Subject: New electric pallet truck for shops and small warehouses

Hello,

We supply shops and small warehouses that still pull pallets by hand. Their staff are getting hurt, and full-size powered trucks are too heavy for their vans' tail lifts. We want a walk-behind electric pallet truck with powered drive and powered lift. We expect to sell 2,000 a year. Factory cost must stay under 1,600 euros.

The pallets are 1,200 mm long and rated for 2,000 kg, with the load's centre 600 mm from the heel of the forks. Their openings are 100 mm high above 22 mm bottom boards, which the empty truck must cross on its way in. Our pallet stands need forks 680 mm wide overall and at most 170 mm each. The forks must reach at least 1,050 mm under the pallet without sticking out at the far end. We need at least 90 mm of lift, and forks level within 10 mm at the top.

It should drive at walking pace, 4 to 6 km/h, and steer at least 80 degrees to each side. When the operator lets go, the handle must rise by itself and the truck must brake. It must not pin anyone against a wall while backing. EN ISO 3691-1 applies.

One charge should move 60 full pallets over 40 m each, with an empty run back. One person must be able to take the battery to the charger without tools, so it may weigh at most 8 kg. The whole truck may weigh at most 160 kg.

It works indoors on smooth, dry concrete at 0 to 40 °C. The shops have no workshop, so nobody will do a greasing round.

Kind regards,
Purchasing, warehouse equipment

The designer's answer:

**What 2,000 kg does to a low truck**

The forks must be low to enter the pallet, so I set their top at 80 mm. With the load's centre 600 mm ahead of the tower, it lies 822 mm ahead of the steering axis. The load wheels stand at 1,179 mm and carry 19.6 kN × 822 / 1,179 = 13.7 kN. With the frame's own weight that is about 7.0 kN per fork. The drive wheel takes the rest.

**One ram lifts both ends**

The heel and both fork tips must rise together. A cylinder at the heel and one in each fork would do it, but three cylinders need a flow divider to keep pace under an uneven load. That works against the cost limit. I use one ram and a linkage.

The ram lifts the tower by 110 mm. A rocker turns on a shaft in the tower, and its arms are pinned to a yoke that stays down. As the tower rises, two 72 mm levers swing from 23 degrees behind vertical to 12 degrees ahead, and push each rod forward by 43 mm. Each rod turns a 39.5 mm crank by 68 degrees. The wheel centres go from 18 mm above the swing arm's pivot to 90 mm below it, so the fork rises 108 mm there.

Each rod carries 7.0 kN × 104 / 37.1 = 19.6 kN. Its 31.75 × 25.4 × 3 mm tube is estimated to buckle, with its threaded end, at 41 kN.

The ram holds up the drive wheel's share and also pulls against the yoke, 21.5 kN in all. A 35 mm ram, ground to 34.92 mm, has 958 mm² and gives 24.9 kN at the 26 MPa relief setting. A pump of 1.5 l/min fills the stroke in 958 × 110 mm³ / 1.5 l/min = 4.2 s.

The guide sleeve ends the stroke. Its collar is 2.3 mm long in a recess 2.4 mm deep, so the sleeve bears on the barrel. A 2.8 mm collar would hold it 0.4 mm high and let the ram run on to 110.4 mm.

**Drive wheel, cylinder and handle on one axis**

A cylinder ahead of the steering axis would need room for its 87 mm barrel between column and tower, and its thrust would bend whatever joins it to the drive wheel. I stand the cylinder directly over the drive wheel, so the load goes straight down. Drive, cylinder and tiller turn together inside the cast yoke.

The rocker pulls the yoke up with about 15 kN, which a 51113 thrust bearing takes. A 6013 ball bearing takes side load. The ram ends in a 17 mm ball, so the column can lean slightly as the rocker arms swing.

The ram stands 82 mm behind the tower's rear plate, a moment of 21.5 kN × 82 mm = 1.8 kN·m. A 38.1 mm head plate, shaped as a horseshoe round the battery, carries it into the tower.

**Forks that stay light**

The worst bending in a fork is about 1.3 kN·m. A plain channel, 160 × 50 mm in 4.76 mm steel, would see about 200 MPa. Two 6.35 mm ribs bring that down to about 100 MPa. A plain channel would need walls of about 11 mm for the same stress. That adds some 17 kg a truck and uses up the whole mass limit.

**Wheels in 80 mm of height**

A single load wheel per fork would press on its 69 mm tyre with about 7 kN. Two in tandem halve that, and a rocking pair of side plates shares the load. The 80 mm wheels reach the fork's top face, so the fork has a window over them.

The entry roller's axis is 20.5 mm above the floor, below the top of a 22 mm board, so it can't climb by itself. The brackets beside it are 24 degree skids that start 26.8 mm up and lift the tip onto the roller.

**Energy that one person can carry**

A full truck rolls with about 420 N, taking 2 % rolling resistance. Over 40 m, at 70 % efficiency, that is 6.7 Wh. The lift and the empty run bring it to about 8 Wh a pallet, or 480 Wh for 60. A lead-acid battery of that size would exceed 8 kg, so I choose a 48 V, 15 Ah lithium pack: 720 Wh and 5 kg. It lifts out of the tower after a star knob and a plug are undone by hand.

Drive and pump together draw 1,550 W / 48 V = 32 A, under the 40 A fuse.

**A handle that stops the truck**

A 14 N/mm spring raises the tiller. With the tiller down it is compressed by 53.6 mm and acts 27.7 mm from the hinge, which gives 20.8 N·m. The tiller's weight is estimated at 16 N·m there. A proximity sensor allows driving only between about 10 and 75 degrees of tilt; otherwise the spring-applied brake closes. A button on the end of the head sends the truck away from an operator who is pressed against it.

The thumb paddles turn a magnet that faces two Hall sensors. Their difference is the speed command, and their sum shows that the magnet is there.

**How 2,000 a year are made**

- The forks are drawn from S355 and the top cap from DC01. Both need rounded corners, and their openings are cut after forming. At 4,000 forks a year the tools are worth buying.
- Posts, plates and ribs are laser- or plasma-cut, and bent where needed, from a few stock gauges. This needs no special tools, which serves the cost limit.
- The seats for the rocker shaft, the swing arms' pivots and the tiller's hinge are finished after welding, because heat moves them.
- The yoke and swing arms are ductile iron, sand-cast with draft. The swing arms take EN-GJS-500-7, which yields at 320 MPa, 1.5 times their stress of 210 MPa. EN-GJS-400-15 yields at 250 MPa and would give way at 25 % overload, at 210 × 1.25 = 263 MPa. The clevises are forged C45.
- Pins are 42CrMo4, hardened and ground. The ram is C45, hardened, ground and chromed.
- The head's shells and paddles are moulded in glass-filled nylon, and the wheel cover in ABS.

**What is bought**

Drive unit with brake and wheel, hydraulic power unit, controller, battery, switches, sensors, bearings and seals are bought. Developing a gearbox or pump for 2,000 trucks would not fit the cost. Fourteen PTFE-lined bushes and two graphite-plugged ones carry the linkage without grease nipples.

**Order of assembly**

Weld and coat the frame, rocker, rods, cylinder and tiller. Press in the bushes and bearings. Fit the rocker and its shaft, then the legs with their rods and wheels. Mount the controller and power unit in the tower. Build the column from the drive upwards, lower the frame onto the ball and pin the rocker to the yoke. Connect the hose down the empty battery pocket, fit the tiller and then the battery. Fill, bleed, level the forks at the clevis threads, set the lift sensor and fit the covers.

**Check against the brief**

- 2,000 kg at 600 mm: missed until the tower's corner is reinforced, because it would yield at 25 % overload (see below). Then it is to be tested. Friction is estimated to raise the ram's force to 23.3 kN, which leaves only 6 % below relief.
- Fork width: met, 680 mm overall and 160 mm each.
- Reach: met, about 1,160 mm, inside a 1,200 mm pallet.
- Entry: met on height, 80 mm in a 100 mm opening; crossing the boards is to be tested.
- Lift: missed until the leads to the turning column are long enough (see below). Even with the wheel straight, the drive's leads cross about 150 mm at the top, against 60 mm with the forks down. The linkage itself lifts about 107 mm at the heel and 104 mm at the tips when the sensor stops the pump.
- Level: met by calculation, about 3 mm at full lift.
- Speed: met, π × 0.17 m × 145 rpm = 4.6 km/h.
- Steering: missed until the leads to the turning column are long enough (see below). The column itself turns 90 degrees each way.
- Handle return, braking, anti-pinning and EN ISO 3691-1: to be tested.
- 60 pallets a charge: to be tested.
- Battery: met, 5 kg and no tools.
- Mass: met, 143 kg, which leaves 17 kg for the steel at the tower's corner.
- No greasing: to be tested. The bushes need none and there are no grease points, but the thrust bearing and the load wheels' plain 6204 bearings are open and must last on their first grease.
- Dry use at 0 to 40 °C: to be tested. The head's shells have no gasket, which only dry use allows.
- Cost: not costed. One cylinder, bought drives and shared sheet gauges serve it, but parts, tools and assembly have to be priced against the 1,600 euros before release.

Weak spots of the first truck:
- The fork at the lever slot, the top cap and the swing arm (estimated at 210 MPa) need an overload test. So does one corner of the tower's head, estimated at 290 MPa.
- At 25 % overload that corner would reach 290 × 1.25 = 363 MPa and yield. It must be reinforced until 2,000 kg stresses it to 230 MPa at most, two thirds of S355's yield; where the steel goes has to be worked out, and it adds some mass.
- The leads to the drive, the tiller and its sensor must be cut with spare length for full lift with the steering turned, and their slack held off the drive wheel. The drive's leads cross about 60 mm from column to frame with the forks down and the wheel straight, but at least 210 mm at full lift and 90 degrees. Their path round the column, their length and what holds the slack have to be worked out.

Open points, which the model below doesn't yet contain:
- Tower corner: holds up release.
- Length and hold of the leads to the column: holds up release.

design.py (build123d, millimetres) builds the pieces and their assembly, and ends with product, the parts list, where each made piece names the folder of its shop programs. Part 1 of 3:

FILE: design.py
"""Electric pallet truck, 2,000 kg, 48 V. The steering axis is x = 0, and the forks point to +x."""

from functools import cache
from math import acos, atan2, cos, degrees, dist, radians, sin, tan

from build123d import *


# Stock gauges
T1, T3, T5, T6, T8, T10, T19, T25, T38, BOX_WALL = 1.52, 3.04, 4.76, 6.35, 7.94, 9.53, 19.05, 25.4, 38.1, 3

SIDES = (-1, 1)
PLAY, PRESS, DOWEL_FIT = 0.08, 0.02, 0.03  # running fit of a pin, tight seat of a bearing and of a dowel

# Forks
FORK_Y, FORK_W, FORK_TOP, FORK_DEPTH = 260, 160, 80, 50
HEEL_X, HEEL_BEVEL, HEEL_CORNER = 70, 30, 6
NOSE_X, NOSE_R, TIP_R = 1246, 180, 32
WINDOW_X, WINDOW = 1182, [(-81, 41, 4), (-33, 50, 20), (33, 50, 20), (81, 41, 4)]
LEVER_SLOT = [(101, -22, 8), (212, -22, 8), (212, 36, 8), (101, 36, 8)]
ACCESS_D, ACCESS_Z = 26, 57
RIB_END, RIB_Y = 1020, 35
UNDERSIDE = FORK_TOP - T5

# Tower
REAR_X, FRONT_X, TOWER_TOP, SKIRT_Z, NOSE_SKIRT_Z = 82, 222, 534, 498, 484
TOWER_X, TOWER_L = (REAR_X + FRONT_X) / 2, FRONT_X - REAR_X
POST_Y, POST_LEAN, POST_FLANGE, POST_BEND = 324, 18, 27, 11
EDGE_R, SLOPE = POST_BEND + T5, tan(radians(POST_LEAN))
CAP_PLAN, NOSE_SKIRT_Y = [(-70, 0, 42), (6, 59, 110), (REAR_X, 80, 28)], 105
CROSS_X = 147
HEAD_PLATE_X, HEAD_PLATE_Y, HEAD_PLATE_Z = -8, 118, NOSE_SKIRT_Z - 2
NOTCH_Y, NOTCH_Z, PANEL_Z = 84, 383, (210, 427)
PANEL_SCREWS = [(s * 70, 366) for s in SIDES]
STOP_Y, STOP_Z, STOP_PITCH, GROMMET = -138, 450, 51, (131, 458)
BATTERY_L, BATTERY_W, BATTERY_H, BATTERY_R, KNOB_X, KNOB_HOLE = 88, 176, 205, 3, 82, 12
POCKET_W, POCKET_SLOT = BATTERY_W + 6, 128
PUMP_Y, PUMP_Z, PUMP_PITCH = 148, 234, 56
SINK, SINK_Y, SINK_Z, SINK_SCREWS = (95.25, 152), -152, 285, [(0, 60), (0, -20)]
CONTROLLER_SCREWS, CONTROLLER_H = [(-38, -24), (38, 68)], 52
TERMINALS = {name: (18 * i - 36, 0) for i, name in enumerate(("B+", "M1", "M2", "P", "B-"))}
FUSE_AT, FUSE_PITCH, HOLDER_PITCH = -60, 62, 22

# Linkage
LIFT, SWING = 110, 67.9  # the ram's stroke, and the turn that it gives the swing arms
SHAFT_X, SHAFT_Z, SHAFT_D, SHAFT_END = 174, 127, 25, 322.5
BOSS_D, BOSS_L, BOSS_Y, GUSSET_Y = 41, 52, 276, 290
BOSS_GROOVE = (26.2, SHAFT_END - BOSS_Y + 0.2, SHAFT_END - BOSS_Y + 1.5)  # for circlip DIN 472 25: diameter, from, to
TUBE_D, TUBE_BORE, TUBE_END, HUB_R, HUB_BORE, BUSH_D, BUSH_L = 50.8, 31.75, 275.5, 32, 51, 35, 30
ARM_Y, YOKE_PIN_Z, YOKE_PIN_D = 153, 187, 20
LEVER_L, LEVER_ANGLE, ROD_PIN_D = 72, 23, 16
PIVOT_X, PIVOT_Z, PIVOT_D = 1075, 22, 22
CRANK_R, CRANK_ANGLE = 39.5, 20
CRANK = (-CRANK_R * sin(radians(CRANK_ANGLE)), CRANK_R * cos(radians(CRANK_ANGLE)))
CLEVIS_AT = (SHAFT_X - LEVER_L * sin(radians(LEVER_ANGLE)), SHAFT_Z - LEVER_L * cos(radians(LEVER_ANGLE)))
EYE_AT = (PIVOT_X + CRANK[0], PIVOT_Z + CRANK[1])
ROD_L, ROD_FALL = dist(CLEVIS_AT, EYE_AT), degrees(atan2(CLEVIS_AT[1] - EYE_AT[1], EYE_AT[0] - CLEVIS_AT[0]))
ROD_W, ROD_H, ROD_CORNER, BLOCK_H, BLOCK_L, BLOCK_AT = 31.75, 25.4, 4, 23.812, 30, 80
EYE_NOSE, EYE_R = 12, 10
CLEVIS_W, CLEVIS_GAP, CLEVIS_THROAT, CLEVIS_H, COLLAR_D, SHANK = 48, 26.5, 30, 24, 20, (60, 106)
CLIP_Y, CLIP_D, CLIP_W = CLEVIS_W / 2 + 1, 15.2, 1.1  # grooves for circlips DIN 471 16
BOGIE_X, TANDEM, WHEEL_D, WHEEL_W, WHEEL_HUB_D, AXLE_D, SPACER_L = 1179, 85, 80, 70, 66, 20, 5
TYRE_KEYS = [(WHEEL_HUB_D - 3, z - 2, z + 2) for z in (-24, -8, 8, 24)]  # grooves in the hub that the tyre fills
BOGIE = (BOGIE_X - PIVOT_X, WHEEL_D / 2 - PIVOT_Z)
PLATE_Y, PLATE_H, CHEEK_Y, CHEEK_T, LUG_Y, LUG_T, STUD_HOLE = WHEEL_W / 2 + SPACER_L + T10 / 2, 38, 57.5, 14, 25, 16, 5
ENTRY_X, ENTRY_Z, ENTRY_D, ENTRY_W, ENTRY_SLEEVE, BOLT_HOLE = 1312, 20.5, 34, 34, 14, 10.5
SKID_L, SKID_ANGLE = 49, 24
EXIT_D, EXIT_WAIST = 38, (26, -19, 19)  # the waist clears the push rod at full lift
WEB_Z, WEB_TOP = EXIT_D / 2 + 2, 50  # the swing arm's web, above the pivot
KNUCKLE_Y, KNUCKLE_T = 45, 20  # the knuckles on the pivot pin shorten the web's span
LOCK_PIN_D, ARM_LOCKS = 5, [(0, CHEEK_Y), (CRANK[0], LUG_Y), *[(BOGIE[0], s * CHEEK_Y) for s in SIDES]]
ROD_BUSH, PIVOT_BUSH = (ROD_PIN_D, 18, 25), (PIVOT_D, 25, 10)  # wrapped bushes ISO 3547: bore, seat, length
ARM_BUSH, BOGIE_BUSH = (YOKE_PIN_D, 23, 15), (AXLE_D, 23, 10)
SENSOR_D, SENSOR_L, SENSOR_NUT = 8, 30, 4  # proximity sensors M8 x 1
LIMIT_AT, LIMIT_Y = (130, 151), ARM_Y + T19 / 2 + 1.2  # the left rocker arm leaves this spot 3 before the ram's stop

# Steering column
DRIVE_D, DRIVE_W, DRIVE_TOP, DRIVE_FLANGE = 170, 70, 198, 138
DRIVE_SCREWS = [(a * 54, b * 54) for a in SIDES for b in SIDES]  # they lie outside the yoke's ring
STEER, PEG_R, PEG_D = 90, 73, 12
B6204, B6013, B51113 = (20, 47, 14), (65, 100, 18), (65, 90, 18)
RADIAL_Z, THRUST_Z, DISC_Z, FLANGE_Z = 212, 236, 254, 266
END_PLAY, YOKE_RELIEF = 0.3, (92, RADIAL_Z + B6013[2] + 1)
YOKE_Z, YOKE_TOP, YOKE_RING, YOKE_BORE, YOKE_EAR_Y, YOKE_EAR_T, YOKE_EAR_W = 218, 243, (210, 250), 75, 131, 22, 52
DISC_D, DISC_RECESS, SPIGOT_BORE, SPIGOT_TAP, SPIGOT_DRILL = 130, 4, 24, 19, 24
DISC_SCREWS = [(22 * cos(radians(a)), 22 * sin(radians(a))) for a in range(0, 360, 72)]
FLANGE_SCREWS = [(56 * cos(radians(a)), 56 * sin(radians(a))) for a in (-100, -34, 34, 100)]

# Wheel cover: height, radius of the bulge round the drive, radius of its blend into the corners
COVER_ROWS = [(22, 150, 50), (72, 145, 55), (122, 137, 65), (172, 124, 85), (222, 103, 120)]
COVER_WALL, COVER_FRONT, COVER_CORNER, COVER_CORNER_R, COVER_DRAFT, COVER_SCREW_Y = 3, 64, (5, 112), 72, 1.1, 88
VENTS, VENT_W = [(174, 92), (153.5, 114), (133, 128), (112.5, 128)], 9

# Cylinder
BASE_Z = FLANGE_Z + T8
FLOOR_Z = BASE_Z + T19
RAM_D = 35
RAM_FOOT, RAM_NECK, RAM_BORE, RAM_BORE_L, KEEPER_Z = 8, 194, 16, 186, 487
FOOT_FLAT, FOOT_RECESS, OIL_HOLE, PORT_Z, PORT_FLAT, PORT_LAND = 17.8, 30, 4.5, 463, 15, 9
LINER_BORE, LINER_SEAT, LINER_FLOOR, REGISTER = 38, 47, 8, 2
RAM_Z, LINER_H = BASE_Z + LINER_FLOOR, LINER_FLOOR + RAM_FOOT + LIFT - 0.5
BALL_D, BALL_Z, BALL_POCKET = 17, 508, 17.5
POCKET_DEPTH = BALL_D / 2 / sin(radians(59)) - BALL_POCKET / 2 / tan(radians(59)) - 2
BARREL_D, BARREL_TOP, SLEEVE_THREAD, SLEEVE_HEX, HEX_Z = 87, 394, 62, 56, (15, 35)
BARREL_H, THREAD_L, THREAD_RELIEF = BARREL_TOP - FLOOR_Z + REGISTER, 22, (59, -7, -2.3)
RING_SEAT, LEAD_L, LEAD_ANGLE, LEAD_R = 3.1, 2, 20, 0.5  # the liner's O-ring slides onto its seat over a rounded lead-in, ISO 3601-2
LINER_NECK, LINER_REBATE = (46, LINER_H - 28, LINER_H - 7), (42.8, LINER_H - LEAD_L - RING_SEAT, LINER_H)  # the rebate takes O-ring 42.5 x 2.65
SEALS = [(45, 11, 17.5), (40.8, 20, 24.4), (38, 27, 36.7), (43, 39, 44)]  # for U-cup UN35, O-ring, guide ring and wiper DH35: diameter, from, to
SOCKET_Z, SOCKET_D, SOCKET_BORE, SEAT_H = 478, 56, 30, 11
SOCKET_DEPTH = BALL_Z + 2 + SEAT_H - SOCKET_Z
PLUNGER_X, PLUNGER_D, GUIDE_SEAT, CAP_Z, CAP_T, SEAT_T = -109, 18, 25, 390, 8, 3
TILLER_SPRING = (46, 5, CAP_Z - FLOOR_Z - SEAT_T)  # outside, wire, fitted length
SHELF_TOP = 353
STOP_SCREW, STOP_BLOCK = (-63, 0), 15.875

# Tiller
HINGE_X, HINGE_Z, HINGE_D, HINGE_LOCK_D, TILT, TOE = -85, 408, 20, 4, 85, (28, -20)
EAR_Y, EAR_BOSS_L, EAR_HOLE, EAR_HOLE_D = 35, 8, (-7, -28), 8
SENSOR, FLAG_R, FLAG = (11, -30), 37, (-142, -83)  # the cheek's flag covers the sensor from 10 to 75 degrees of tilt
EAR_BOSS_Y = EAR_Y + (T8 + EAR_BOSS_L) / 2
ROLLER, ROLLER_D, ROLLER_W, ROLLER_PIN_D = (-21, 26), 26, 24, 12
PLUNGE = ROLLER[1] * (1 - cos(radians(TILT))) - ROLLER[0] * sin(radians(TILT))
GUIDE_TOP = CAP_Z + CAP_T / 2 - PLUNGE  # the spring cap lands here, and stops the lowered tiller
WIPER_GROOVE = (26, GUIDE_TOP - FLOOR_Z - 7, GUIDE_TOP - FLOOR_Z - 2.5)  # for wiper DH18
TILLER_X, TILLER_W, TILLER_D, TILLER_CORNER, TILLER_Z = -100, 50.8, 28.575, 4, (487, 1008)  # the nearest stock tube

# Tiller head, measured from the foot of its parting plane
HEAD_X, HEAD_Z, HEAD_W, HEAD_H, HEAD_REAR, HEAD_FRONT, HEAD_WALL, DRAFT = -94, 899, 62, 304, 35, 32, 3, 1.5
HEAD_CROWN, HEAD_KNEE, SEAM_Z = 20, 80, 159
LOOP, GRIP_W, GRIP_DEPTH, GRIP_SEAMS = [(20, 239), (167, 216), (167, 110), (20, 26)], 32, 17, (0.33, 0.49)
SHELL_SCREWS_AT, HEAD_SCREWS = (0.08, 0.46, 0.91), [(s * 17, 97) for s in SIDES]
KEYS, KEY_D = [(s * 9, z) for z in (210, 191, 172) for s in SIDES], 13
BARS, BAR = [(0, 271), (0, 140), (0, 123)], (38, 13)  # horn, lift, lower
LENS_Z, LENS = 240, (38, 12)
BOARD_X, BOARD_Z, BOARD, BOARD_T = -25, 198, (50, 170), 1.6
BOARD_SCREWS, BOARD_PLUG = [(s * 19, z) for z in (156, 255) for s in SIDES], (12, 128)
PADDLE_Z, PADDLE_Y, PADDLE_TURN = 267, (32, 57, 75), 15
JOURNAL_D, SQUARE, SQUARE_END, SQUARE_TAP, SQUARE_DRILL = 14, 7.938, 47, 9, 12
ROTOR_R, ROTOR_STOP, CENTRING_X, CENTRING_SPRING = 27, 20.1, 17, (10, 0.8, 18)
ROTOR_MAGNET, HALL_PITCH = (-20, -6), 14  # the magnet faces the board, midway between two Hall sensors
SHELF_Z, BELLY_TRAVEL, BELLY_W, BELLY_STEM, BELLY_SPRING = 289, 4, 40, 9, (12, 1, 29)
MICRO, MICRO_LEGS, MICRO_GAP, MICRO_TRAVEL = (5.4, 13.3, 7), 2, 0.7, 3.3  # the belly switch
MICRO_AT, MICRO_TIP = (BOARD_X + BOARD_T + MICRO[0] / 2, 12, 275.5), 10.8

STANDING = (Align.CENTER, Align.CENTER, Align.MIN)
HANGING = (Align.CENTER, Align.CENTER, Align.MAX)


def outline(*corners):
    """A sketch through corners (x, y) or (x, y, radius)."""
    with BuildSketch() as sketch:
        Polygon(*[c[:2] for c in corners], align=None)
        for x, y, radius in (c for c in corners if len(c) == 3):
            fillet(sketch.vertices().sort_by_distance((x, y, 0))[0], radius)
    return sketch.sketch


def about_x(*half):
    """An outline that is symmetric about the x axis."""
    return outline(*half, *[(x, -y, *r) for x, y, *r in reversed(half) if y])


def about_y(*half):
    """An outline that is symmetric about the y axis."""
    return outline(*half, *[(-x, y, *r) for x, y, *r in reversed(half) if x])


def channel(width, depth, t, radius):
    """The section of a bent U, its back on the x axis."""
    w = width / 2
    return outline((w, 0, radius + t), (w, depth), (w - t, depth), (w - t, t, radius),
                   (t - w, t, radius), (t - w, depth), (-w, depth), (-w, 0, radius + t))


def turn(*corners, mode=Mode.ADD):
    """Revolves a profile (radius, z) about the z axis."""
    revolve(Plane.XZ * outline(*corners), Axis.Z, mode=mode)


def groove(d, start, end):
    turn((d / 2, start), (d, start), (d, end), (d / 2, end), mode=Mode.SUBTRACT)


def boss(d, start, end, *spots, on=Plane.XY, draft=0, mode=Mode.ADD):
    """Cylinders at the spots of a plane, which narrow from start to end by the draft."""
    length = abs(end - start)
    with Locations(*[on.location * Pos(*spot, start) * Rot(180 * (end < start), 0, 0) for spot in spots or [(0, 0)]]):
        if draft:
            Cone(d / 2, max(round(d / 2 - length * tan(radians(draft)), 6), 0), length, align=STANDING, mode=mode)
        else:
            Cylinder(d / 2, length, align=STANDING, mode=mode)


def bore(d, start, end, *spots, **how):
    boss(d, start, end, *spots, mode=Mode.SUBTRACT, **how)


def through(d, *spots, on=Plane.XY):
    bore(d, -400, 400, *spots, on=on)


def blind(d, start, end, *spots):
    """Drilled holes that end in the drill's 118 degree point."""
    bore(d, start, end, *spots)
    bore(d, end, end + (1 if end > start else -1) * d / 2 / tan(radians(59)), *spots, draft=59)


def pin(d, length, edge=1):
    """A chamfered pin, centred on the origin."""
    r, h = d / 2, length / 2
    turn((0, -h), (r - edge, -h), (r, edge - h), (r, h - edge), (r - edge, h), (0, h))


def post_y(z, depth=0):
    """How far out a post is at height z, so deep under its outer face."""
    return POST_Y - (z - FORK_TOP) * SLOPE - depth / cos(radians(POST_LEAN))


# Frame


def fork_body(wall):
    """The fork's outer shape, or the room inside it."""
    half, flank = FORK_W / 2 - wall, Vector(NOSE_X, FORK_W / 2 - NOSE_R)
    sweep_angle = degrees(acos(-flank.Y / (NOSE_R - TIP_R)))
    with BuildPart() as body:
        with BuildSketch():
            with BuildLine():
                Polyline((NOSE_X, half), (0, half), (0, -half), (NOSE_X, -half))
                arc = CenterArc(flank, NOSE_R - wall, 90 - sweep_angle, sweep_angle)
                mirror(arc, Plane.XZ)
                RadiusArc(arc @ 0, ((arc @ 0).X, -(arc @ 0).Y), TIP_R - wall)
            make_face()
        extrude(amount=FORK_TOP - wall)
        fillet(body.edges().group_by(Axis.Z)[-1].sort_by(Axis.X)[1:], 2 * T5 - wall)
    return body.part


def heel_line(depth):
    """The heel plate's bent line in plan, so deep under its outer face."""
    x, y = HEEL_X + depth, FORK_W / 2 - HEEL_BEVEL - depth * tan(radians(22.5))
    run = HEEL_BEVEL + 2 - depth * (1 - cos(radians(45)))
    return [(x, -FORK_W / 2), (x, y, 2 * T5 - depth), (x + run, y + run)]


@cache
def make_right_fork():
    with BuildPart() as fork:
        add(fork_body(0))
        add(fork_body(T5), mode=Mode.SUBTRACT)
        split(bisect_by=Plane.XY.offset(FORK_TOP - FORK_DEPTH))
        (x, _), corner, (end_x, end_y) = heel_line(T5)
        extrude(outline((x, -100), corner, (end_x + 20, end_y + 20), (-1, 100), (-1, -100)), 100, mode=Mode.SUBTRACT)
        with BuildSketch(Plane.XY.offset(FORK_TOP)):
            add(Pos(WINDOW_X, 0) * about_x(*WINDOW))
            add(outline(*LEVER_SLOT))
        extrude(amount=-T5, mode=Mode.SUBTRACT)
        bore(ACCESS_D, 0, FORK_W, (CLEVIS_AT[0], ACCESS_Z), on=Plane.XZ)
        through(PIVOT_BUSH[1] + 1, (PIVOT_X, PIVOT_Z), on=Plane.XZ)
    return fork.part


def make_left_fork():
    return mirror(make_right_fork(), Plane.XZ)


def make_heel_plate():
    with BuildPart() as plate:
        extrude(outline(*heel_line(0), *reversed(heel_line(T5))), FORK_DEPTH / 2, both=True)
        fillet(plate.edges().filter_by(Axis.X).group_by(Axis.Y)[0], HEEL_CORNER)
    return plate.part


def make_fork_rib():
    heel, foot = HEEL_X + T5, FORK_TOP - FORK_DEPTH
    with BuildPart() as rib:
        extrude(outline((heel, UNDERSIDE), (heel, foot), (RIB_END - 50, foot), (RIB_END, UNDERSIDE - 20), (RIB_END, UNDERSIDE)), T6 / 2, both=True)
        through(ACCESS_D, (CLEVIS_AT[0], ACCESS_Z))
    return rib.part


def make_pivot_plate():
    with BuildPart() as plate:
        extrude(outline((-70, 40), (-70, 8), (5, -19.5, 16.5), (30, 10), (70, 10), (70, 40)), T10 / 2, both=True)
        through(PIVOT_BUSH[1])
    return plate.part


def make_roller_bracket():
    """Its front edge is a skid that lifts the fork's tip over a pallet's bottom board, onto the entry roller."""
    top, sole = UNDERSIDE - ENTRY_Z, 1.5 - ENTRY_D / 2
    x, z = 7 + SKID_L, sole + SKID_L * tan(radians(SKID_ANGLE))
    with BuildPart() as bracket:
        extrude(outline((-25, top), (-12, sole, 10), (7, sole), (x, z), (x, z + 8), (30, top)), T5 / 2, both=True)
        through(BOLT_HOLE)
    return bracket.part


def make_cross_member():
    with BuildPart() as member:
        extrude(channel(FRONT_X + 2 * T5 - CROSS_X, FORK_DEPTH, T5, T5), FORK_Y - FORK_W / 2, both=True)
    return member.part


def make_sensor_bracket():
    (x, z), wall = LIMIT_AT, FRONT_X - T5
    with BuildPart() as bracket:
        with BuildSketch():
            add(outline((wall, 168), (wall, 190), (x + 16, 190, 20), (x - 13, z + 7, 8), (x - 13, z - 7.5, 5), (x + 12, z - 7.5, 5),
                        (x + 32, 168, 10)))
            with Locations(LIMIT_AT):
                SlotCenterToCenter(8, SENSOR_D + 0.5, mode=Mode.SUBTRACT)
        extrude(amount=T5)
    return bracket.part


@cache
def make_right_post():
    rise, shaft = ((z - FORK_TOP) / cos(radians(POST_LEAN)) for z in (SKIRT_Z, SHAFT_Z))
    with BuildPart() as post:
        extrude(channel(TOWER_L, POST_FLANGE, T5, POST_BEND), 500)
        ends = [(-1, EDGE_R * SLOPE), (EDGE_R, EDGE_R * SLOPE), (30, 30 * SLOPE)]
        extrude(Plane.YZ * outline(*ends, *[(y, z + rise) for y, z in reversed(ends)]), 100, both=True, mode=Mode.INTERSECT)
        with Locations((0, T5 / 2, T5 * SLOPE)):
            Box(TOWER_L - 2 * EDGE_R, T5, 10, align=STANDING)
        with BuildSketch(Plane.XZ), Locations((SHAFT_X - TOWER_X, shaft + T5 / 2 * SLOPE)):
            SlotOverall(BOSS_D + 4, BOSS_D + 0.3, rotation=90)
        extrude(amount=-T5, mode=Mode.SUBTRACT)
    return post.part


def make_left_post():
    return mirror(make_right_post(), Plane.XZ)


def make_shaft_boss():
    with BuildPart() as sleeve:
        boss(BOSS_D, 0, BOSS_L)
        chamfer(sleeve.edges().filter_by(GeomType.CIRCLE), 1)
        through(SHAFT_D)
        bore(*BOSS_GROOVE)
    return sleeve.part


def make_boss_gusset():
    foot, front = FORK_TOP - SHAFT_Z, FRONT_X - T5 - SHAFT_X
    with BuildPart() as gusset:
        extrude(outline((-50, foot), (front, foot), (front, -12), (15, 29, 15), (-26, 29, 25)), T8 / 2, both=True)
        through(BOSS_D + 0.3)
    return gusset.part


def make_front_plate():
    with BuildPart() as plate:
        extrude(about_y(*[(post_y(z, POST_FLANGE), z) for z in (FORK_TOP, SKIRT_Z)]), T5)
        through(9, *[(PUMP_Y + s * PUMP_PITCH / 2, PUMP_Z) for s in SIDES])
        through(6.6, *[(SINK_Y + y, SINK_Z + z) for y, z in SINK_SCREWS])
    return plate.part

def make_rear_plate():
    step, hem = HEAD_PLATE_Z, 363
    haunch = (NOTCH_Y - 12, step), (NOTCH_Y - 12, step - 2), (NOTCH_Y, step - 8, 12)  # eases the end of the head plate's seam
    with BuildPart() as plate:
        extrude(about_y((NOTCH_Y + 18, 330, 5), (NOTCH_Y + 18, hem, 6), *[(post_y(z, POST_FLANGE), z) for z in (hem, SKIRT_Z)],
                        (NOSE_SKIRT_Y + 1, SKIRT_Z), (NOSE_SKIRT_Y + 1, step), *haunch, (NOTCH_Y, NOTCH_Z, 8)), T8)
        through(5, *PANEL_SCREWS)
        through(24, (STOP_Y, STOP_Z))
        through(10, GROMMET)
        screws = [(STOP_Y + s * STOP_PITCH / 2, STOP_Z) for s in SIDES]
        through(5.5, *screws)
        bore(11.2, 0, 3, *screws, draft=45)
    return plate.part

def make_battery_pocket():
    length = TOWER_L - T8 - T5
    with BuildPart() as pocket:
        extrude(channel(POCKET_W + 2 * T5, HEAD_PLATE_Z - TOWER_TOP + BATTERY_H + T5, T5, T5), length)
        with BuildSketch(Plane.XZ):  # hose and leads pass here
            RectangleRounded(POCKET_SLOT, 50, 8)
        extrude(amount=-T5, mode=Mode.SUBTRACT)
    return pocket.part


def make_pocket_bar():
    inner, outer = POCKET_SLOT / 2 + 1, POCKET_W / 2
    with BuildPart() as bar:
        extrude(outline((inner, 0), (outer, 0, T5), (outer, 30), (inner, 30, T5)), T5 / 2, both=True)
    return bar.part


@cache
def cap_body(wall):
    """The top cap's outer shape, or the room inside it."""
    with BuildPart() as body:
        with BuildSketch(Plane.YZ):
            add(about_y((post_y(440), 440), (post_y(516), 516), (120, TOWER_TOP, 80)))
            if wall:
                offset(amount=-wall, kind=Kind.INTERSECTION)
        extrude(amount=300, both=True)
        with BuildSketch():
            add(about_x(*CAP_PLAN, (REAR_X, 250), (FRONT_X, 250)))
            if wall:
                offset(amount=-wall, kind=Kind.INTERSECTION)
        extrude(amount=600, mode=Mode.INTERSECT)
        fillet([edge for edge in body.edges() if edge.center().Z > 450 and is_sharp(body, edge)], EDGE_R - wall)
    return body.part


def is_sharp(body, edge):
    a, b = (face.normal_at(edge @ 0.5) for face in body.faces() if any(edge.is_same(e) for e in face.edges()))
    return a.get_angle(b) > 20


@cache
def make_top_cap():
    corner = post_y(SKIRT_Z, EDGE_R)
    with BuildPart() as cap:
        add(cap_body(0))
        rim = about_y((NOSE_SKIRT_Y, NOSE_SKIRT_Z), (NOSE_SKIRT_Y, SKIRT_Z), (corner, SKIRT_Z), (corner + 30, SKIRT_Z + 30 * SLOPE), (corner + 30, 600))
        extrude(Plane.YZ * rim, 300, both=True, mode=Mode.INTERSECT)
        add(cap_body(T3), mode=Mode.SUBTRACT)
        low = NOSE_SKIRT_Z - 1
        trim = outline((-60, SKIRT_Z), (-24, SKIRT_Z), (0, low), (TOWER_X, low), (TOWER_X, SKIRT_Z), (250, SKIRT_Z), (250, 470), (-60, 470))
        extrude(Plane.XZ * trim, NOSE_SKIRT_Y, both=True, mode=Mode.SUBTRACT)
        with BuildSketch(Plane.XY.offset(TOWER_TOP)), Locations((TOWER_X, 0)):
            RectangleRounded(BATTERY_L + 1, BATTERY_W + 1, BATTERY_R)
        extrude(amount=-T3, mode=Mode.SUBTRACT)
        bore(KNOB_HOLE, SKIRT_Z, TOWER_TOP, (KNOB_X, 0))
    return cap.part


def make_head_plate():
    """A horseshoe round the battery that stands on the rear plate and the pocket's walls; its nose grips the ram socket."""
    with BuildPart() as plate:
        with BuildSketch():
            add(about_x(*CAP_PLAN, (REAR_X, 250), (FRONT_X, 250)))
            offset(amount=-T3 - 0.2, kind=Kind.INTERSECTION)
            add(about_x((HEAD_PLATE_X, NOSE_SKIRT_Y), (REAR_X + T8, NOSE_SKIRT_Y), (REAR_X + T8, HEAD_PLATE_Y), (FRONT_X - T5, HEAD_PLATE_Y)),
                mode=Mode.INTERSECT)
            add(about_x((TOWER_X - BATTERY_L / 2 - 2, POCKET_W / 2, 8), (FRONT_X, POCKET_W / 2)), mode=Mode.SUBTRACT)
        extrude(amount=T38)
        through(SOCKET_D + 0.2)
        through(10, (KNOB_X, 0))
    return plate.part


def make_ram_socket():
    with BuildPart() as socket:
        boss(SOCKET_D, 0, SOCKET_DEPTH + 8)
        chamfer(socket.edges().filter_by(GeomType.CIRCLE), 1)
        bore(SOCKET_BORE, 0, SOCKET_DEPTH)
        bore(8, 0, -SOCKET_D, (0, KEEPER_Z - SOCKET_Z), on=Plane.YZ)
        bore(8.2, 0, SOCKET_D, (0, KEEPER_Z - SOCKET_Z), on=Plane.YZ)
    return socket.part


def make_ball_seat():
    with BuildPart() as seat:
        boss(SOCKET_BORE - 0.4, 0, SEAT_H)
        chamfer(seat.edges().filter_by(GeomType.CIRCLE), 1)
        blind(BALL_POCKET, 0, POCKET_DEPTH)
    return seat.part


def make_back_cover():
    with BuildPart() as cover:
        extrude(about_y(*[(post_y(z, POST_FLANGE - 3), z, 2) for z in PANEL_Z], (NOTCH_Y, PANEL_Z[1], 2), (NOTCH_Y, NOTCH_Z, 3)), T1)
        through(5.5, *PANEL_SCREWS)
    return cover.part


def make_retaining_plate():
    with BuildPart() as plate:
        extrude(about_x((-24, 28, 22), (46, 13, 12)), T5)
        through(11)
    return plate.part


def make_heat_sink():
    with BuildPart() as plate:
        Box(*SINK, T10, align=STANDING)
        through(6, *SINK_SCREWS)
        through(4, *CONTROLLER_SCREWS)
        through(8, *[(s * HOLDER_PITCH / 2, FUSE_AT) for s in SIDES])
    return plate.part


# Linkage


def make_rocker_tube():
    with BuildPart() as tube:
        pin(TUBE_D, 2 * TUBE_END)
        through(TUBE_BORE)
        for s in SIDES:
            bore(BUSH_D, s * TUBE_END, s * (TUBE_END - BUSH_L))
    return tube.part


def make_rocker_arm():
    eye = Vector(-SHAFT_X, YOKE_PIN_Z - SHAFT_Z)
    with BuildPart() as arm:
        with BuildSketch():
            with BuildLine():
                hub, tip = CenterArc((0, 0), HUB_R, -125, 185), CenterArc(eye, 19, 82, 178)
                RadiusArc(tip @ 0, hub @ 1, 900)
                RadiusArc(tip @ 1, hub @ 0, 400)
            make_face()
        extrude(amount=T19 / 2, both=True)
        through(HUB_BORE)
        through(ARM_BUSH[1], (eye.X, eye.Y))
    return arm.part


def make_rocker_lever():
    with BuildPart() as lever:
        with BuildSketch():
            flare = degrees(acos((HUB_R - 16) / LEVER_L))
            with BuildLine():
                hub, tip = CenterArc((0, 0), HUB_R, flare - 90, 360 - 2 * flare), CenterArc((0, -LEVER_L), 16, -90 - flare, 2 * flare)
                Line(tip @ 1, hub @ 0)
                Line(hub @ 1, tip @ 0)
            make_face()
        extrude(amount=T25 / 2, both=True)
        through(HUB_BORE)
        through(ROD_BUSH[1], (0, -LEVER_L))
    return lever.part


def make_rocker_shaft():
    with BuildPart() as shaft:
        pin(SHAFT_D - PLAY, 2 * SHAFT_END)
    return shaft.part


def make_yoke_pin():
    with BuildPart() as part:
        pin(YOKE_PIN_D - PLAY, 42)
        through(LOCK_PIN_D, (0, (YOKE_EAR_Y - ARM_Y) / 2), on=Plane.YZ)
    return part.part


def make_rod_tube():
    with BuildPart() as tube:
        with BuildSketch(Plane.YZ):
            RectangleRounded(ROD_W, ROD_H, ROD_CORNER)
            offset(amount=-BOX_WALL, mode=Mode.SUBTRACT)
        extrude(amount=ROD_L - BLOCK_AT - 2 * BLOCK_L)
    return tube.part


def make_rod_end():
    with BuildPart() as block:
        Box(BLOCK_L, ROD_W, BLOCK_H)
        through(16, on=Plane.YZ)
    return block.part


def make_rod_eye():
    with BuildPart() as eye:
        extrude(Plane.XZ * about_x((-BLOCK_L, BLOCK_H / 2), (EYE_NOSE, BLOCK_H / 2, EYE_R)), ROD_W / 2, both=True)
        through(ROD_BUSH[1], on=Plane.XZ)
    return eye.part


def clevis_forging():
    end = SHANK[0] - 6
    with BuildPart() as forging:
        extrude(Plane.XZ * about_x((-14, 0), (-12.5, CLEVIS_H / 2, 9), (end, CLEVIS_H / 2, 3), (end + 1.5, 0)), 30, both=True)
        extrude(Plane.YZ * about_y((CLEVIS_W / 2 - 1.6, -13), (CLEVIS_W / 2, 0), (CLEVIS_W / 2 - 1.6, 13)), 60, both=True, mode=Mode.INTERSECT)
        boss(COLLAR_D, end - 3, SHANK[0], on=Plane.YZ)
    return forging.part


def make_clevis():
    with BuildPart() as clevis:
        add(clevis_forging())
        boss(16, *SHANK, on=Plane.YZ)
        chamfer(clevis.edges().sort_by(Axis.X)[-1], 1.5)
        with BuildSketch():
            SlotCenterToCenter(2 * CLEVIS_THROAT, CLEVIS_GAP)
        extrude(amount=20, both=True, mode=Mode.SUBTRACT)
        through(ROD_PIN_D, on=Plane.XZ)
    return clevis.part


def make_clevis_pin():
    with BuildPart() as part:
        pin(ROD_PIN_D - PLAY, 2 * CLIP_Y + 8)
        for s in SIDES:
            groove(CLIP_D, s * CLIP_Y, s * (CLIP_Y + CLIP_W))
    return part.part


def drafted(y, width, z):
    """The section of a cast wall, widest at its parting z."""
    slim = width / 2 - 45 * tan(radians(DRAFT))
    return Plane.YZ * Pos(y, z) * about_y((slim, -45), (width / 2, 0), (slim, 45))


def swing_arm_casting():
    """Two cheeks with knuckles, two lugs for the rod and a web, about the pivot. The parting is the underside of the web."""
    (x, stud), (crank_x, crank_z), z = BOGIE, CRANK, WEB_Z
    with BuildPart() as cheek:
        side = outline((-18, z), (-17, -16.5, 16), (14, -16.5, 30), (x + 18, stud - 20, 17), (x + 19, z), (x + 18, stud + 20, 17),
                       (-2, WEB_TOP + 1, 6), (-17.5, z + 2))
        extrude(Plane.XZ * side, -80)
        extrude(drafted(CHEEK_Y, CHEEK_T, z), 200, both=True, mode=Mode.INTERSECT)
    with BuildPart() as lug:
        side = outline((crank_x - 13, z), (14, z), (14, z + 20), (6, crank_z + 12, 10), (crank_x - 12, crank_z + 12, 12))
        extrude(Plane.XZ * side, -80)
        extrude(drafted(LUG_Y, LUG_T, z), 200, both=True, mode=Mode.INTERSECT)
    with BuildPart() as knuckle:
        extrude(Plane.XZ * about_y((18, z), (17, -16.5, 16)), 80, dir=(0, 1, 0))
        extrude(drafted(KNUCKLE_Y, KNUCKLE_T, z), 200, both=True, mode=Mode.INTERSECT)
    with BuildPart() as arm:
        add([cheek.part, lug.part, knuckle.part])
        mirror(about=Plane.XZ)
        extrude(Plane.XZ * outline((0, z), (19.5, z), (18.5, WEB_TOP, 3), (1, WEB_TOP, 3)), CHEEK_Y, both=True)
        fillet(arm.edges(Select.NEW).filter_by(lambda edge: abs(edge.center().Y) < 45 and edge.center().Z > z + 1), 2)
        extrude(Plane.XY.offset(z) * about_x((18.8, CHEEK_Y - 6.5, 7), (28, CHEEK_Y - 6.5), (28, CHEEK_Y), (8, CHEEK_Y)), 23, taper=DRAFT)
    return arm.part


def make_swing_arm():
    with BuildPart() as arm:
        add(swing_arm_casting())
        through(PIVOT_D, on=Plane.XZ)
        through(ROD_PIN_D, CRANK, on=Plane.XZ)
        through(AXLE_D, BOGIE, on=Plane.XZ)
        through(LOCK_PIN_D, *ARM_LOCKS)
    return arm.part


def make_rod_pin():
    with BuildPart() as part:
        pin(ROD_PIN_D - PLAY, 2 * LUG_Y + LUG_T)
        through(LOCK_PIN_D, (0, -LUG_Y), on=Plane.XZ)
    return part.part


def make_pivot_pin():
    with BuildPart() as part:
        pin(PIVOT_D - PLAY, FORK_W - 6)
        through(LOCK_PIN_D, (0, -CHEEK_Y), on=Plane.XZ)
    return part.part


def make_exit_roller():
    with BuildPart() as roller:
        pin(EXIT_D, 2 * KNUCKLE_Y - KNUCKLE_T - 2, 2)
        groove(*EXIT_WAIST)
        through(PIVOT_D + 0.5)
    return roller.part


def make_bogie_stud():
    with BuildPart() as stud:
        pin(AXLE_D - PLAY, 24)
        through(LOCK_PIN_D, (0, STUD_HOLE), on=Plane.XZ)
    return stud.part


def make_side_plate():
    axles = [(s * TANDEM / 2, 0) for s in SIDES]
    with BuildPart() as plate:
        with BuildSketch():
            SlotCenterToCenter(TANDEM, PLATE_H)
        extrude(amount=T10 / 2, both=True)
        through(AXLE_D, *axles)
        through(BOGIE_BUSH[1])
        through(LOCK_PIN_D, *axles, on=Plane.XZ)
    return plate.part


def make_wheel_axle():
    with BuildPart() as axle:
        pin(AXLE_D - 0.03, 2 * PLATE_Y + T10, 0.5)
        through(LOCK_PIN_D, *[(0, s * PLATE_Y) for s in SIDES], on=Plane.XZ)
    return axle.part


def make_wheel_spacer():
    with BuildPart() as spacer:
        pin(27, SPACER_L - 0.1, 0.4)
        through(AXLE_D + 0.5)
    return spacer.part


def make_wheel_hub():
    with BuildPart() as hub:
        boss(WHEEL_HUB_D, -WHEEL_W / 2, WHEEL_W / 2)
        through(42)
        for key in TYRE_KEYS:
            groove(*key)
        for s in SIDES:  # seats for bearings 6204
            bore(B6204[1] - PRESS, s * WHEEL_W / 2, s * (WHEEL_W / 2 - B6204[2]))
            bore(B6204[1] - PRESS + 2, s * WHEEL_W / 2, s * (WHEEL_W / 2 - 1), draft=45)
    return hub.part


def make_wheel_tyre():
    r, w = WHEEL_HUB_D / 2, WHEEL_W / 2 - 0.5
    with BuildPart() as tyre:
        revolve(Plane.XZ * about_x((r, w), (WHEEL_D / 2 - 0.3, w - 1, 2.5), (WHEEL_D / 2, 0)), Axis.Z)
        for d, start, end in TYRE_KEYS:
            turn((d / 2, start), (r, start), (r, end), (d / 2, end))
    return tyre.part


def make_entry_roller():
    hub, r, w = ENTRY_SLEEVE / 2 + 0.2, ENTRY_D / 2, ENTRY_W / 2
    with BuildPart() as roller:
        half = (hub, 0), (hub + 0.2, w), (hub + 2.8, w), (hub + 3.1, 1.5, 1), (r - 3.3, 1.5, 1), (r - 3, w), (r - 0.3, w, 1.5), (r, 0)
        revolve(Plane.XZ * about_x(*half), Axis.Z)
    return roller.part


def make_roller_sleeve():
    with BuildPart() as sleeve:
        pin(ENTRY_SLEEVE, ENTRY_W + 2, 0.3)
        through(BOLT_HOLE)
    return sleeve.part


# Steering column


def make_spigot_plate():
    half = DRIVE_FLANGE / 2
    with BuildPart() as plate:
        extrude(about_x((-PEG_R - 13, 14, 10), (-half, 24, 8), (-half, half, 15), (half, half, 15)), T10)
        through(50.3)
        through(PEG_D - DOWEL_FIT, (-PEG_R, 0))
        through(11, *DRIVE_SCREWS)
        bore(22.4, T10, T10 - 6, *DRIVE_SCREWS, draft=45)
    return plate.part


def make_spigot():
    top = DISC_Z - DRIVE_TOP
    with BuildPart() as spigot:
        boss(50, 4, T10)
        boss(74, T10, RADIAL_Z - END_PLAY - DRIVE_TOP)
        boss(B6013[0] - PRESS, T10, top)  # sliding seat for bearings 6013 and 51113
        chamfer(spigot.edges().sort_by(Axis.Z)[-1], 1)
        through(SPIGOT_BORE)
        bore(8, top, top - SPIGOT_TAP, *DISC_SCREWS)
        blind(6.8, top, top - SPIGOT_DRILL, *DISC_SCREWS)
    return spigot.part


def yoke_casting():
    """A ring, a bridge and two ears. The parting is the underside of the bridge."""
    end, ear = YOKE_EAR_Y + YOKE_EAR_T / 2, YOKE_PIN_Z - 24
    with BuildPart() as yoke:
        extrude(Plane.XZ * about_y((24.5, ear, 23), (YOKE_EAR_W / 2, YOKE_Z)), -200)
        extrude(Plane.YZ * Pos(YOKE_EAR_Y, 0) * about_y((9.5, ear - 1), (YOKE_EAR_T / 2, YOKE_Z)), 50, both=True, mode=Mode.INTERSECT)
        with BuildSketch(Plane((0, 0, YOKE_Z), x_dir=(1, 0, 0), z_dir=(0, 0, -1))), Locations((PEG_D / 2 + 11, 3 - PEG_R)):  # steering stop
            Rectangle(22, 36)
        extrude(amount=YOKE_Z - YOKE_RING[0] - 0.5, taper=DRAFT)
        mirror(about=Plane.XZ)
        loft([Plane.XY.offset(z) * about_y((27 - d, d - end), (52 - d, -30), (52 - d, 30), (27 - d, end - d))
              for z, d in ((YOKE_Z, 0), (YOKE_TOP - 3, 0.6), (YOKE_TOP, 3.6))], ruled=True)
        turn((0, YOKE_RING[0]), (63.5, YOKE_RING[0]), (64, YOKE_Z), (63, YOKE_TOP - 1, 3), (56, YOKE_TOP - 1), (55.5, YOKE_RING[1]), (0, YOKE_RING[1]))
        fillet([yoke.edges().sort_by_distance((0, s * (end - YOKE_EAR_T), YOKE_Z))[0] for s in SIDES], 6)
    return yoke.part


def make_yoke():
    with BuildPart() as yoke:
        add(yoke_casting())
        through(YOKE_BORE)
        bore(B6013[1] - PRESS, YOKE_RING[0], RADIAL_Z + B6013[2])  # seat for bearing 6013
        bore(B6013[1] - PRESS + 2, YOKE_RING[0], YOKE_RING[0] + 1, draft=45)
        bore(*YOKE_RELIEF, YOKE_RING[0])
        bore(B51113[1], THRUST_Z, YOKE_RING[1])  # seat for bearing 51113
        through(12, *[(0, s * COVER_SCREW_Y) for s in SIDES])
        through(YOKE_PIN_D, (0, YOKE_PIN_Z), on=Plane.XZ)
        through(LOCK_PIN_D, *[(s * YOKE_EAR_Y, YOKE_PIN_Z) for s in SIDES], on=Plane.YZ)
    return yoke.part


def make_connecting_disc():
    t = FLANGE_Z - DISC_Z
    with BuildPart() as disc:
        boss(DISC_D, 0, t)
        chamfer(disc.edges().filter_by(GeomType.CIRCLE), 1)
        boss(SPIGOT_BORE - 0.1, -3, 0)
        bore(62, t, t - DISC_RECESS)
        through(9, *DISC_SCREWS)
        through(8, *FLANGE_SCREWS)
    return disc.part


def cover_section(z, bulge, blend, inset, narrow=0):
    """The cover's plan at height z: two corners, blended into the bulge."""
    corner = Vector(COVER_CORNER[0], COVER_CORNER[1] - narrow)
    radius = COVER_CORNER_R - (z - COVER_ROWS[0][0]) * tan(radians(COVER_DRAFT))
    a, b, c = bulge + blend, corner.length, radius + blend
    centre = corner.normalized().rotate(Axis.Z, degrees(acos((a * a + b * b - c * c) / (2 * a * b)))) * a
    with BuildSketch(Plane.XY.offset(z)) as plan:
        with BuildLine():
            side = Line((100, corner.Y + radius - inset), corner + (0, radius - inset))
            turn_in = RadiusArc(side @ 1, corner + (centre - corner) * ((radius - inset) / c), inset - radius)
            hollow = RadiusArc(turn_in @ 1, centre * ((bulge - inset) / a), blend + inset)
            mirror(about=Plane.XZ)
            ThreePointArc(hollow @ 1, (inset - bulge, 0), ((hollow @ 1).X, -(hollow @ 1).Y))
            Line(side @ 0, (100, -(side @ 0).Y))
        make_face()
    return plan.sketch


@cache
def cover_body(wall):
    """The wheel cover's outer shape, or the room inside it."""
    z, bulge, blend = COVER_ROWS[-1]
    height = YOKE_TOP + COVER_WALL - wall - z
    shoulder = [(sin(radians(a)) / sin(radians(75)), 1 - cos(radians(a))) for a in range(0, 76, 15)]
    with BuildPart() as body:
        loft([cover_section(*row, wall) for row in COVER_ROWS])
        loft([cover_section(z + height * up, bulge - 11 * up, blend, wall + (16 - wall) * over, 30 * over) for up, over in shoulder])
        if not wall:
            split(bisect_by=Plane((COVER_FRONT, 0, 0), z_dir=(1, 0, tan(radians(1)))), keep=Keep.BOTTOM)
    return body.part


def cover_corner():
    hem = COVER_ROWS[0][0]
    with BuildPart() as corner:
        extrude(Plane.XZ * outline((20, hem - 1), (COVER_FRONT, hem + 1, 22), (COVER_FRONT + 2, 70), (80, 70), (80, hem - 5)), 195, both=True)
    return corner.part


def cover_vents():
    with BuildPart() as vents:
        for z, length in VENTS:
            with BuildSketch(Plane.YZ.offset(-160)), Locations((0, z)):
                SlotOverall(length + 1, VENT_W + 1)
            extrude(amount=65, taper=1)
    return vents.part


@cache
def make_wheel_cover():
    with BuildPart() as cover:
        add(cover_body(0))
        add([cover_body(COVER_WALL), cover_vents(), cover_corner()], mode=Mode.SUBTRACT)
        mouth = about_x((-58, 58, 57), (58, 58, 14), (70, 90))
        extrude(Plane.XY.offset(YOKE_TOP - 1) * mouth, 10, mode=Mode.SUBTRACT)
        through(13.5, *[(0, s * COVER_SCREW_Y) for s in SIDES])
    return cover.part


# Cylinder


def make_cylinder_flange():
    with BuildPart() as flange:
        boss(DISC_D, 0, T8)
        through(64)
        through(9, *FLANGE_SCREWS)
    return flange.part

def make_cylinder_base():
    with BuildPart() as base:
        extrude(about_x((-131, 40, 2), (0, 40)), T19)
        boss(95, 0, T19)
        through(GUIDE_SEAT, (PLUNGER_X, 0))
        through(LINER_SEAT)
        bore(BARREL_D + 0.1, T19, T19 - REGISTER)  # centres the barrel
    return base.part

def make_barrel():
    r, h = BARREL_D / 2, BARREL_H
    with BuildPart() as barrel:
        turn((0, 0), (r, 0), (r, h - 11), (36, h), (0, h))
        through(SLEEVE_THREAD)  # M62 x 2
        bore(64, 0, h - THREAD_L)
        bore(66, h - 2.4, h)
    return barrel.part


def liner_blank():
    """The liner as turned, with stock in its bore and on its rim."""
    r, shoulder = LINER_SEAT / 2 - 0.05, T19 - REGISTER
    with BuildPart() as liner:
        turn((0, 0), (r - 1, 0), (r, 1), (r, shoulder), (25, shoulder), (25, LINER_H), (0, LINER_H))
        groove(*LINER_NECK)
        bore(LINER_BORE - 1, LINER_FLOOR, LINER_H)
    return liner.part


def make_liner():
    seat, floor = LINER_REBATE[0] / 2, LINER_REBATE[1]
    lead_in = [(seat, LINER_H - LEAD_L, LEAD_R), (seat - LEAD_L * tan(radians(LEAD_ANGLE)), LINER_H, LEAD_R)]
    with BuildPart() as liner:
        add(liner_blank())
        groove(LINER_SEAT - 0.1, LINER_NECK[2], LINER_H)
        turn((30, floor), (seat, floor), *lead_in, (0, LINER_H), (30, LINER_H + 1), mode=Mode.SUBTRACT)
        bore(LINER_BORE, LINER_FLOOR, LINER_H)
    return liner.part


def sleeve_blank():
    """The guide sleeve as turned; z = 0 bears on the barrel."""
    low, high = HEX_Z
    with BuildPart() as sleeve:
        turn((0, -20), (29.5, -20), (SLEEVE_THREAD / 2, -18.5), (SLEEVE_THREAD / 2, -2.3), (31.6, -2.3), (31.6, 0), (35, 0), (35, low),
             (32, low), (32, high - 2.5), (27.5, high), (26.5, high), (26.5, 44), (24.5, 46), (0, 46))
        groove(*THREAD_RELIEF)
        through(RAM_D + 0.3)  # only the guide ring bears on the ram
        bore(LINER_SEAT, -20, RAM_Z + RAM_FOOT + LIFT - BARREL_TOP)
        bore(LINER_SEAT + 2, -20, -17, draft=20)
        bore(RAM_D + 4, SEALS[-1][2], 46)  # room for the wiper's lip
        for seal in SEALS:
            bore(*seal)
    return sleeve.part


def make_guide_sleeve():
    with BuildPart() as sleeve:
        add(sleeve_blank())
        with BuildSketch(Plane.XY.offset(HEX_Z[0])):
            Circle(40)
            RegularPolygon(SLEEVE_HEX / 2, 6, major_radius=False, mode=Mode.SUBTRACT)
        extrude(amount=HEX_Z[1] - HEX_Z[0], mode=Mode.SUBTRACT)
    return sleeve.part


def ram_blank():
    """The ram as turned."""
    r, foot, neck, top = (RAM_D - PLAY) / 2, LINER_BORE / 2 - 0.06, RAM_NECK, BALL_Z - 2 - RAM_Z
    with BuildPart() as ram:
        turn((0, 0), (foot - 1, 0), (foot, 1), (foot, RAM_FOOT), (r, RAM_FOOT), (r, neck - 3), (r - 1.2, neck),
             (14, neck, 0.5), (14, top - 1), (13, top), (0, top))
        blind(BALL_POCKET, top, top - POCKET_DEPTH)
        blind(RAM_BORE, 0, RAM_BORE_L)  # the oil runs down the ram
        bore(FOOT_RECESS, 0, 1)
    return ram.part


def make_ram():
    port = PORT_Z - RAM_Z
    with BuildPart() as ram:
        add(ram_blank())
        through(9, (0, KEEPER_Z - RAM_Z), on=Plane.YZ)
        flat = outline((0, 30), (0, 0), (3, -3 / tan(radians(30))), (3, 30))  # the seals pass clear of the port
        extrude(Plane.XZ * Pos(PORT_FLAT, port - PORT_LAND) * flat, RAM_D, both=True, mode=Mode.SUBTRACT)
        bore(10, 0, 30, (0, port), on=Plane.YZ)  # port ISO 9974 M10 x 1
        with GridLocations(0, 2 * FOOT_FLAT + 2, 1, 2):  # oil passes the foot, below the sealing face
            Box(RAM_D, 2, RAM_FOOT, align=STANDING, mode=Mode.SUBTRACT)
        through(4, (0, OIL_HOLE), on=Plane.XZ)
    return ram.part


def make_plunger_barrel():
    top = GUIDE_TOP - FLOOR_Z
    with BuildPart() as barrel:
        boss(GUIDE_SEAT - 0.1, -T19, 0)
        boss(31, 0, top)
        through(PLUNGER_D)
        bore(*WIPER_GROOVE)
        bore(PLUNGER_D + 5, WIPER_GROOVE[2], top)
    return barrel.part


def make_plunger():
    r, top, foot = (PLUNGER_D - PLAY) / 2, HINGE_Z + ROLLER[1] - ROLLER_D / 2 - CAP_Z, BASE_Z + PLUNGE - CAP_Z
    with BuildPart() as plunger:
        turn((0, foot), (r - 1, foot), (r, foot + 1), (r, CAP_T, 0.5), (11, CAP_T), (11, top - 1), (10, top), (0, top))
    return plunger.part


def make_spring_cap():
    with BuildPart() as cap:
        turn((0, -4), (17.7, -4), (17.7, 0), (24, 0), (24, 4), (15, CAP_T), (0, CAP_T))
        through(PLUNGER_D)
        bore(PLUNGER_D + 1, CAP_T, CAP_T - 1, draft=45)
        bore(32, -4, CAP_T / 2)
    return cap.part


def make_spring_seat():
    with BuildPart() as seat:
        boss(TILLER_SPRING[0] - 2, 0, SEAT_T)
        boss(35.4, 0, SEAT_T + 5)
        through(31.4)
    return seat.part


def make_tiller_ear():
    foot, shelf = FLOOR_Z - HINGE_Z, SHELF_TOP - HINGE_Z
    with BuildPart() as ear:
        extrude(outline((-33, foot), (0, foot), (0, shelf), (19, shelf), (19, 19.5, 19), (-11, 19.5, 15), (-33, -28, 10)), T8 / 2, both=True)
        through(HINGE_D)
        through(EAR_HOLE_D, EAR_HOLE)
    return ear.part


def make_sensor_ear():
    with BuildPart() as ear:
        add(make_tiller_ear())
        through(SENSOR_D, SENSOR)
    return ear.part


def make_ear_boss():
    with BuildPart() as ring:
        pin(37, EAR_BOSS_L, 0.5)
        through(HINGE_D)
        through(HINGE_LOCK_D, on=Plane.XZ)
    return ring.part


def make_stop_shelf():
    half = EAR_Y + T8 / 2
    with BuildPart() as shelf:
        extrude(about_x((HINGE_X, half), (-46, half), (-46 + half, 0)), T10)
        through(BARREL_D)
        through(12, STOP_SCREW)
    return shelf.part


# Tiller


def make_tiller_tube():
    with BuildPart() as tube:
        with BuildSketch():
            RectangleRounded(TILLER_D, TILLER_W, TILLER_CORNER)
            offset(amount=-BOX_WALL, mode=Mode.SUBTRACT)
        extrude(amount=TILLER_Z[1] - TILLER_Z[0])
        bore(6, 0, -TILLER_D, *[(y, HEAD_Z + z - TILLER_Z[0]) for y, z in HEAD_SCREWS], on=Plane.YZ)
    return tube.part


def make_tiller_cheek():
    rear, front = (TILLER_X - HINGE_X + s * TILLER_D / 2 for s in SIDES)
    with BuildPart() as cheek:
        extrude(outline((-21, TOE[1]), (*TOE, 2), (TOE[0], 2, 40), (front, 196, 2), (rear, 180, 2), (rear, 50, 15), (-34, 36, 12),
                        (-34, 9, 3), (-21, 9, 3)), T5 / 2, both=True)
        revolve(Plane.XZ.rotated((0, 0, FLAG[0])) * about_x((0, T5 / 2), (FLAG_R, T5 / 2)), Axis.Z, FLAG[1] - FLAG[0])
        through(HINGE_D)
        through(ROLLER_PIN_D - DOWEL_FIT, ROLLER)
    return cheek.part


def make_stop_block():
    with BuildPart() as block:
        Box(STOP_BLOCK, STOP_BLOCK, TILLER_W)
    return block.part


def make_tiller_pin():
    with BuildPart() as part:
        pin(HINGE_D - PLAY, 2 * EAR_BOSS_Y + EAR_BOSS_L, 0.5)
        through(HINGE_LOCK_D, *[(0, s * EAR_BOSS_Y) for s in SIDES], on=Plane.XZ)
    return part.part


def make_tiller_roller():
    with BuildPart() as roller:
        pin(ROLLER_D, ROLLER_W)
        pin(17, TILLER_W - 0.8, 0.5)
        fillet(roller.edges(Select.NEW), 0.5)
        through(ROLLER_PIN_D + 0.3)
    return roller.part


def slab(profile, width, edge, on):
    """A side profile, so wide at the plane that it is drawn from, with draft and rounded flanks."""
    with BuildPart() as body:
        extrude(Plane.XZ * profile, width, both=True)
        extrude(on * about_y((width / 2, 0), (width / 2 - 50 * tan(radians(DRAFT)), 50)), 400, both=True, mode=Mode.INTERSECT)
        flanks = [body.faces().sort_by(Axis.Y)[i] for i in (0, -1)]
        fillet([e for face in flanks for e in face.edges() if on.to_local_coords(e.center()).Y > 0.01], edge)
    return body.part


@cache
def loop_path():
    with BuildLine(Plane.YZ) as path:
        FilletPolyline(LOOP, radius=(24, 75))
    return path.wire()


SHELL_SCREWS = [(s * (loop_path() @ u).Y, (loop_path() @ u).Z) for u in SHELL_SCREWS_AT for s in SIDES]


@cache
def head_body(way, wall):
    """Half of the head with its loop grips, to the rear (-1) or front (1) of the parting; with a wall, the room inside."""
    foot, full, knee = (26, HEAD_REAR, HEAD_KNEE) if way < 0 else (20, HEAD_FRONT, 60)
    profile = outline((0, wall), (way * (foot - wall), 0.7 + wall, 7 - wall), (way * (full - wall), knee, 40),
                      (way * (full - wall), HEAD_H - 1 - wall, HEAD_CROWN - wall), (0, HEAD_H - wall))
    half, path = GRIP_W / 2 - wall, loop_path()
    with BuildPart() as body:
        with BuildSketch(Plane(path @ 0, x_dir=(way, 0, 0), z_dir=path % 0)):
            add(about_x((0, half), (GRIP_DEPTH - wall, half - 0.5, 12 - wall)))
        sweep(path=path)
        for u in GRIP_SEAMS * (not wall):  # shallow seams round the grip
            with BuildSketch(Plane(path @ u, x_dir=(way, 0, 0), z_dir=path % u)):
                add(about_x((0, half + 1), (GRIP_DEPTH + 1, half + 1)) - about_x((0, half - 0.4), (GRIP_DEPTH - 0.4, half - 0.9, 11.6)))
            extrude(amount=0.6, both=True, mode=Mode.SUBTRACT)
        mirror(about=Plane.XZ)
        add(slab(profile, HEAD_W - 2 * wall, 5.5 - wall, Plane((0, 0, 0), x_dir=(0, -way, 0))))
        if not wall:  # a shallow seam across each flank
            with Locations(*[Location((0, s * (HEAD_W / 2 + 2.2), SEAM_Z)) * Rot(Z=-s * way * DRAFT) * Rot(Y=90 * way) for s in SIDES]):
                Cone(3, 3.5, 45, align=STANDING, mode=Mode.SUBTRACT)
    return body.part
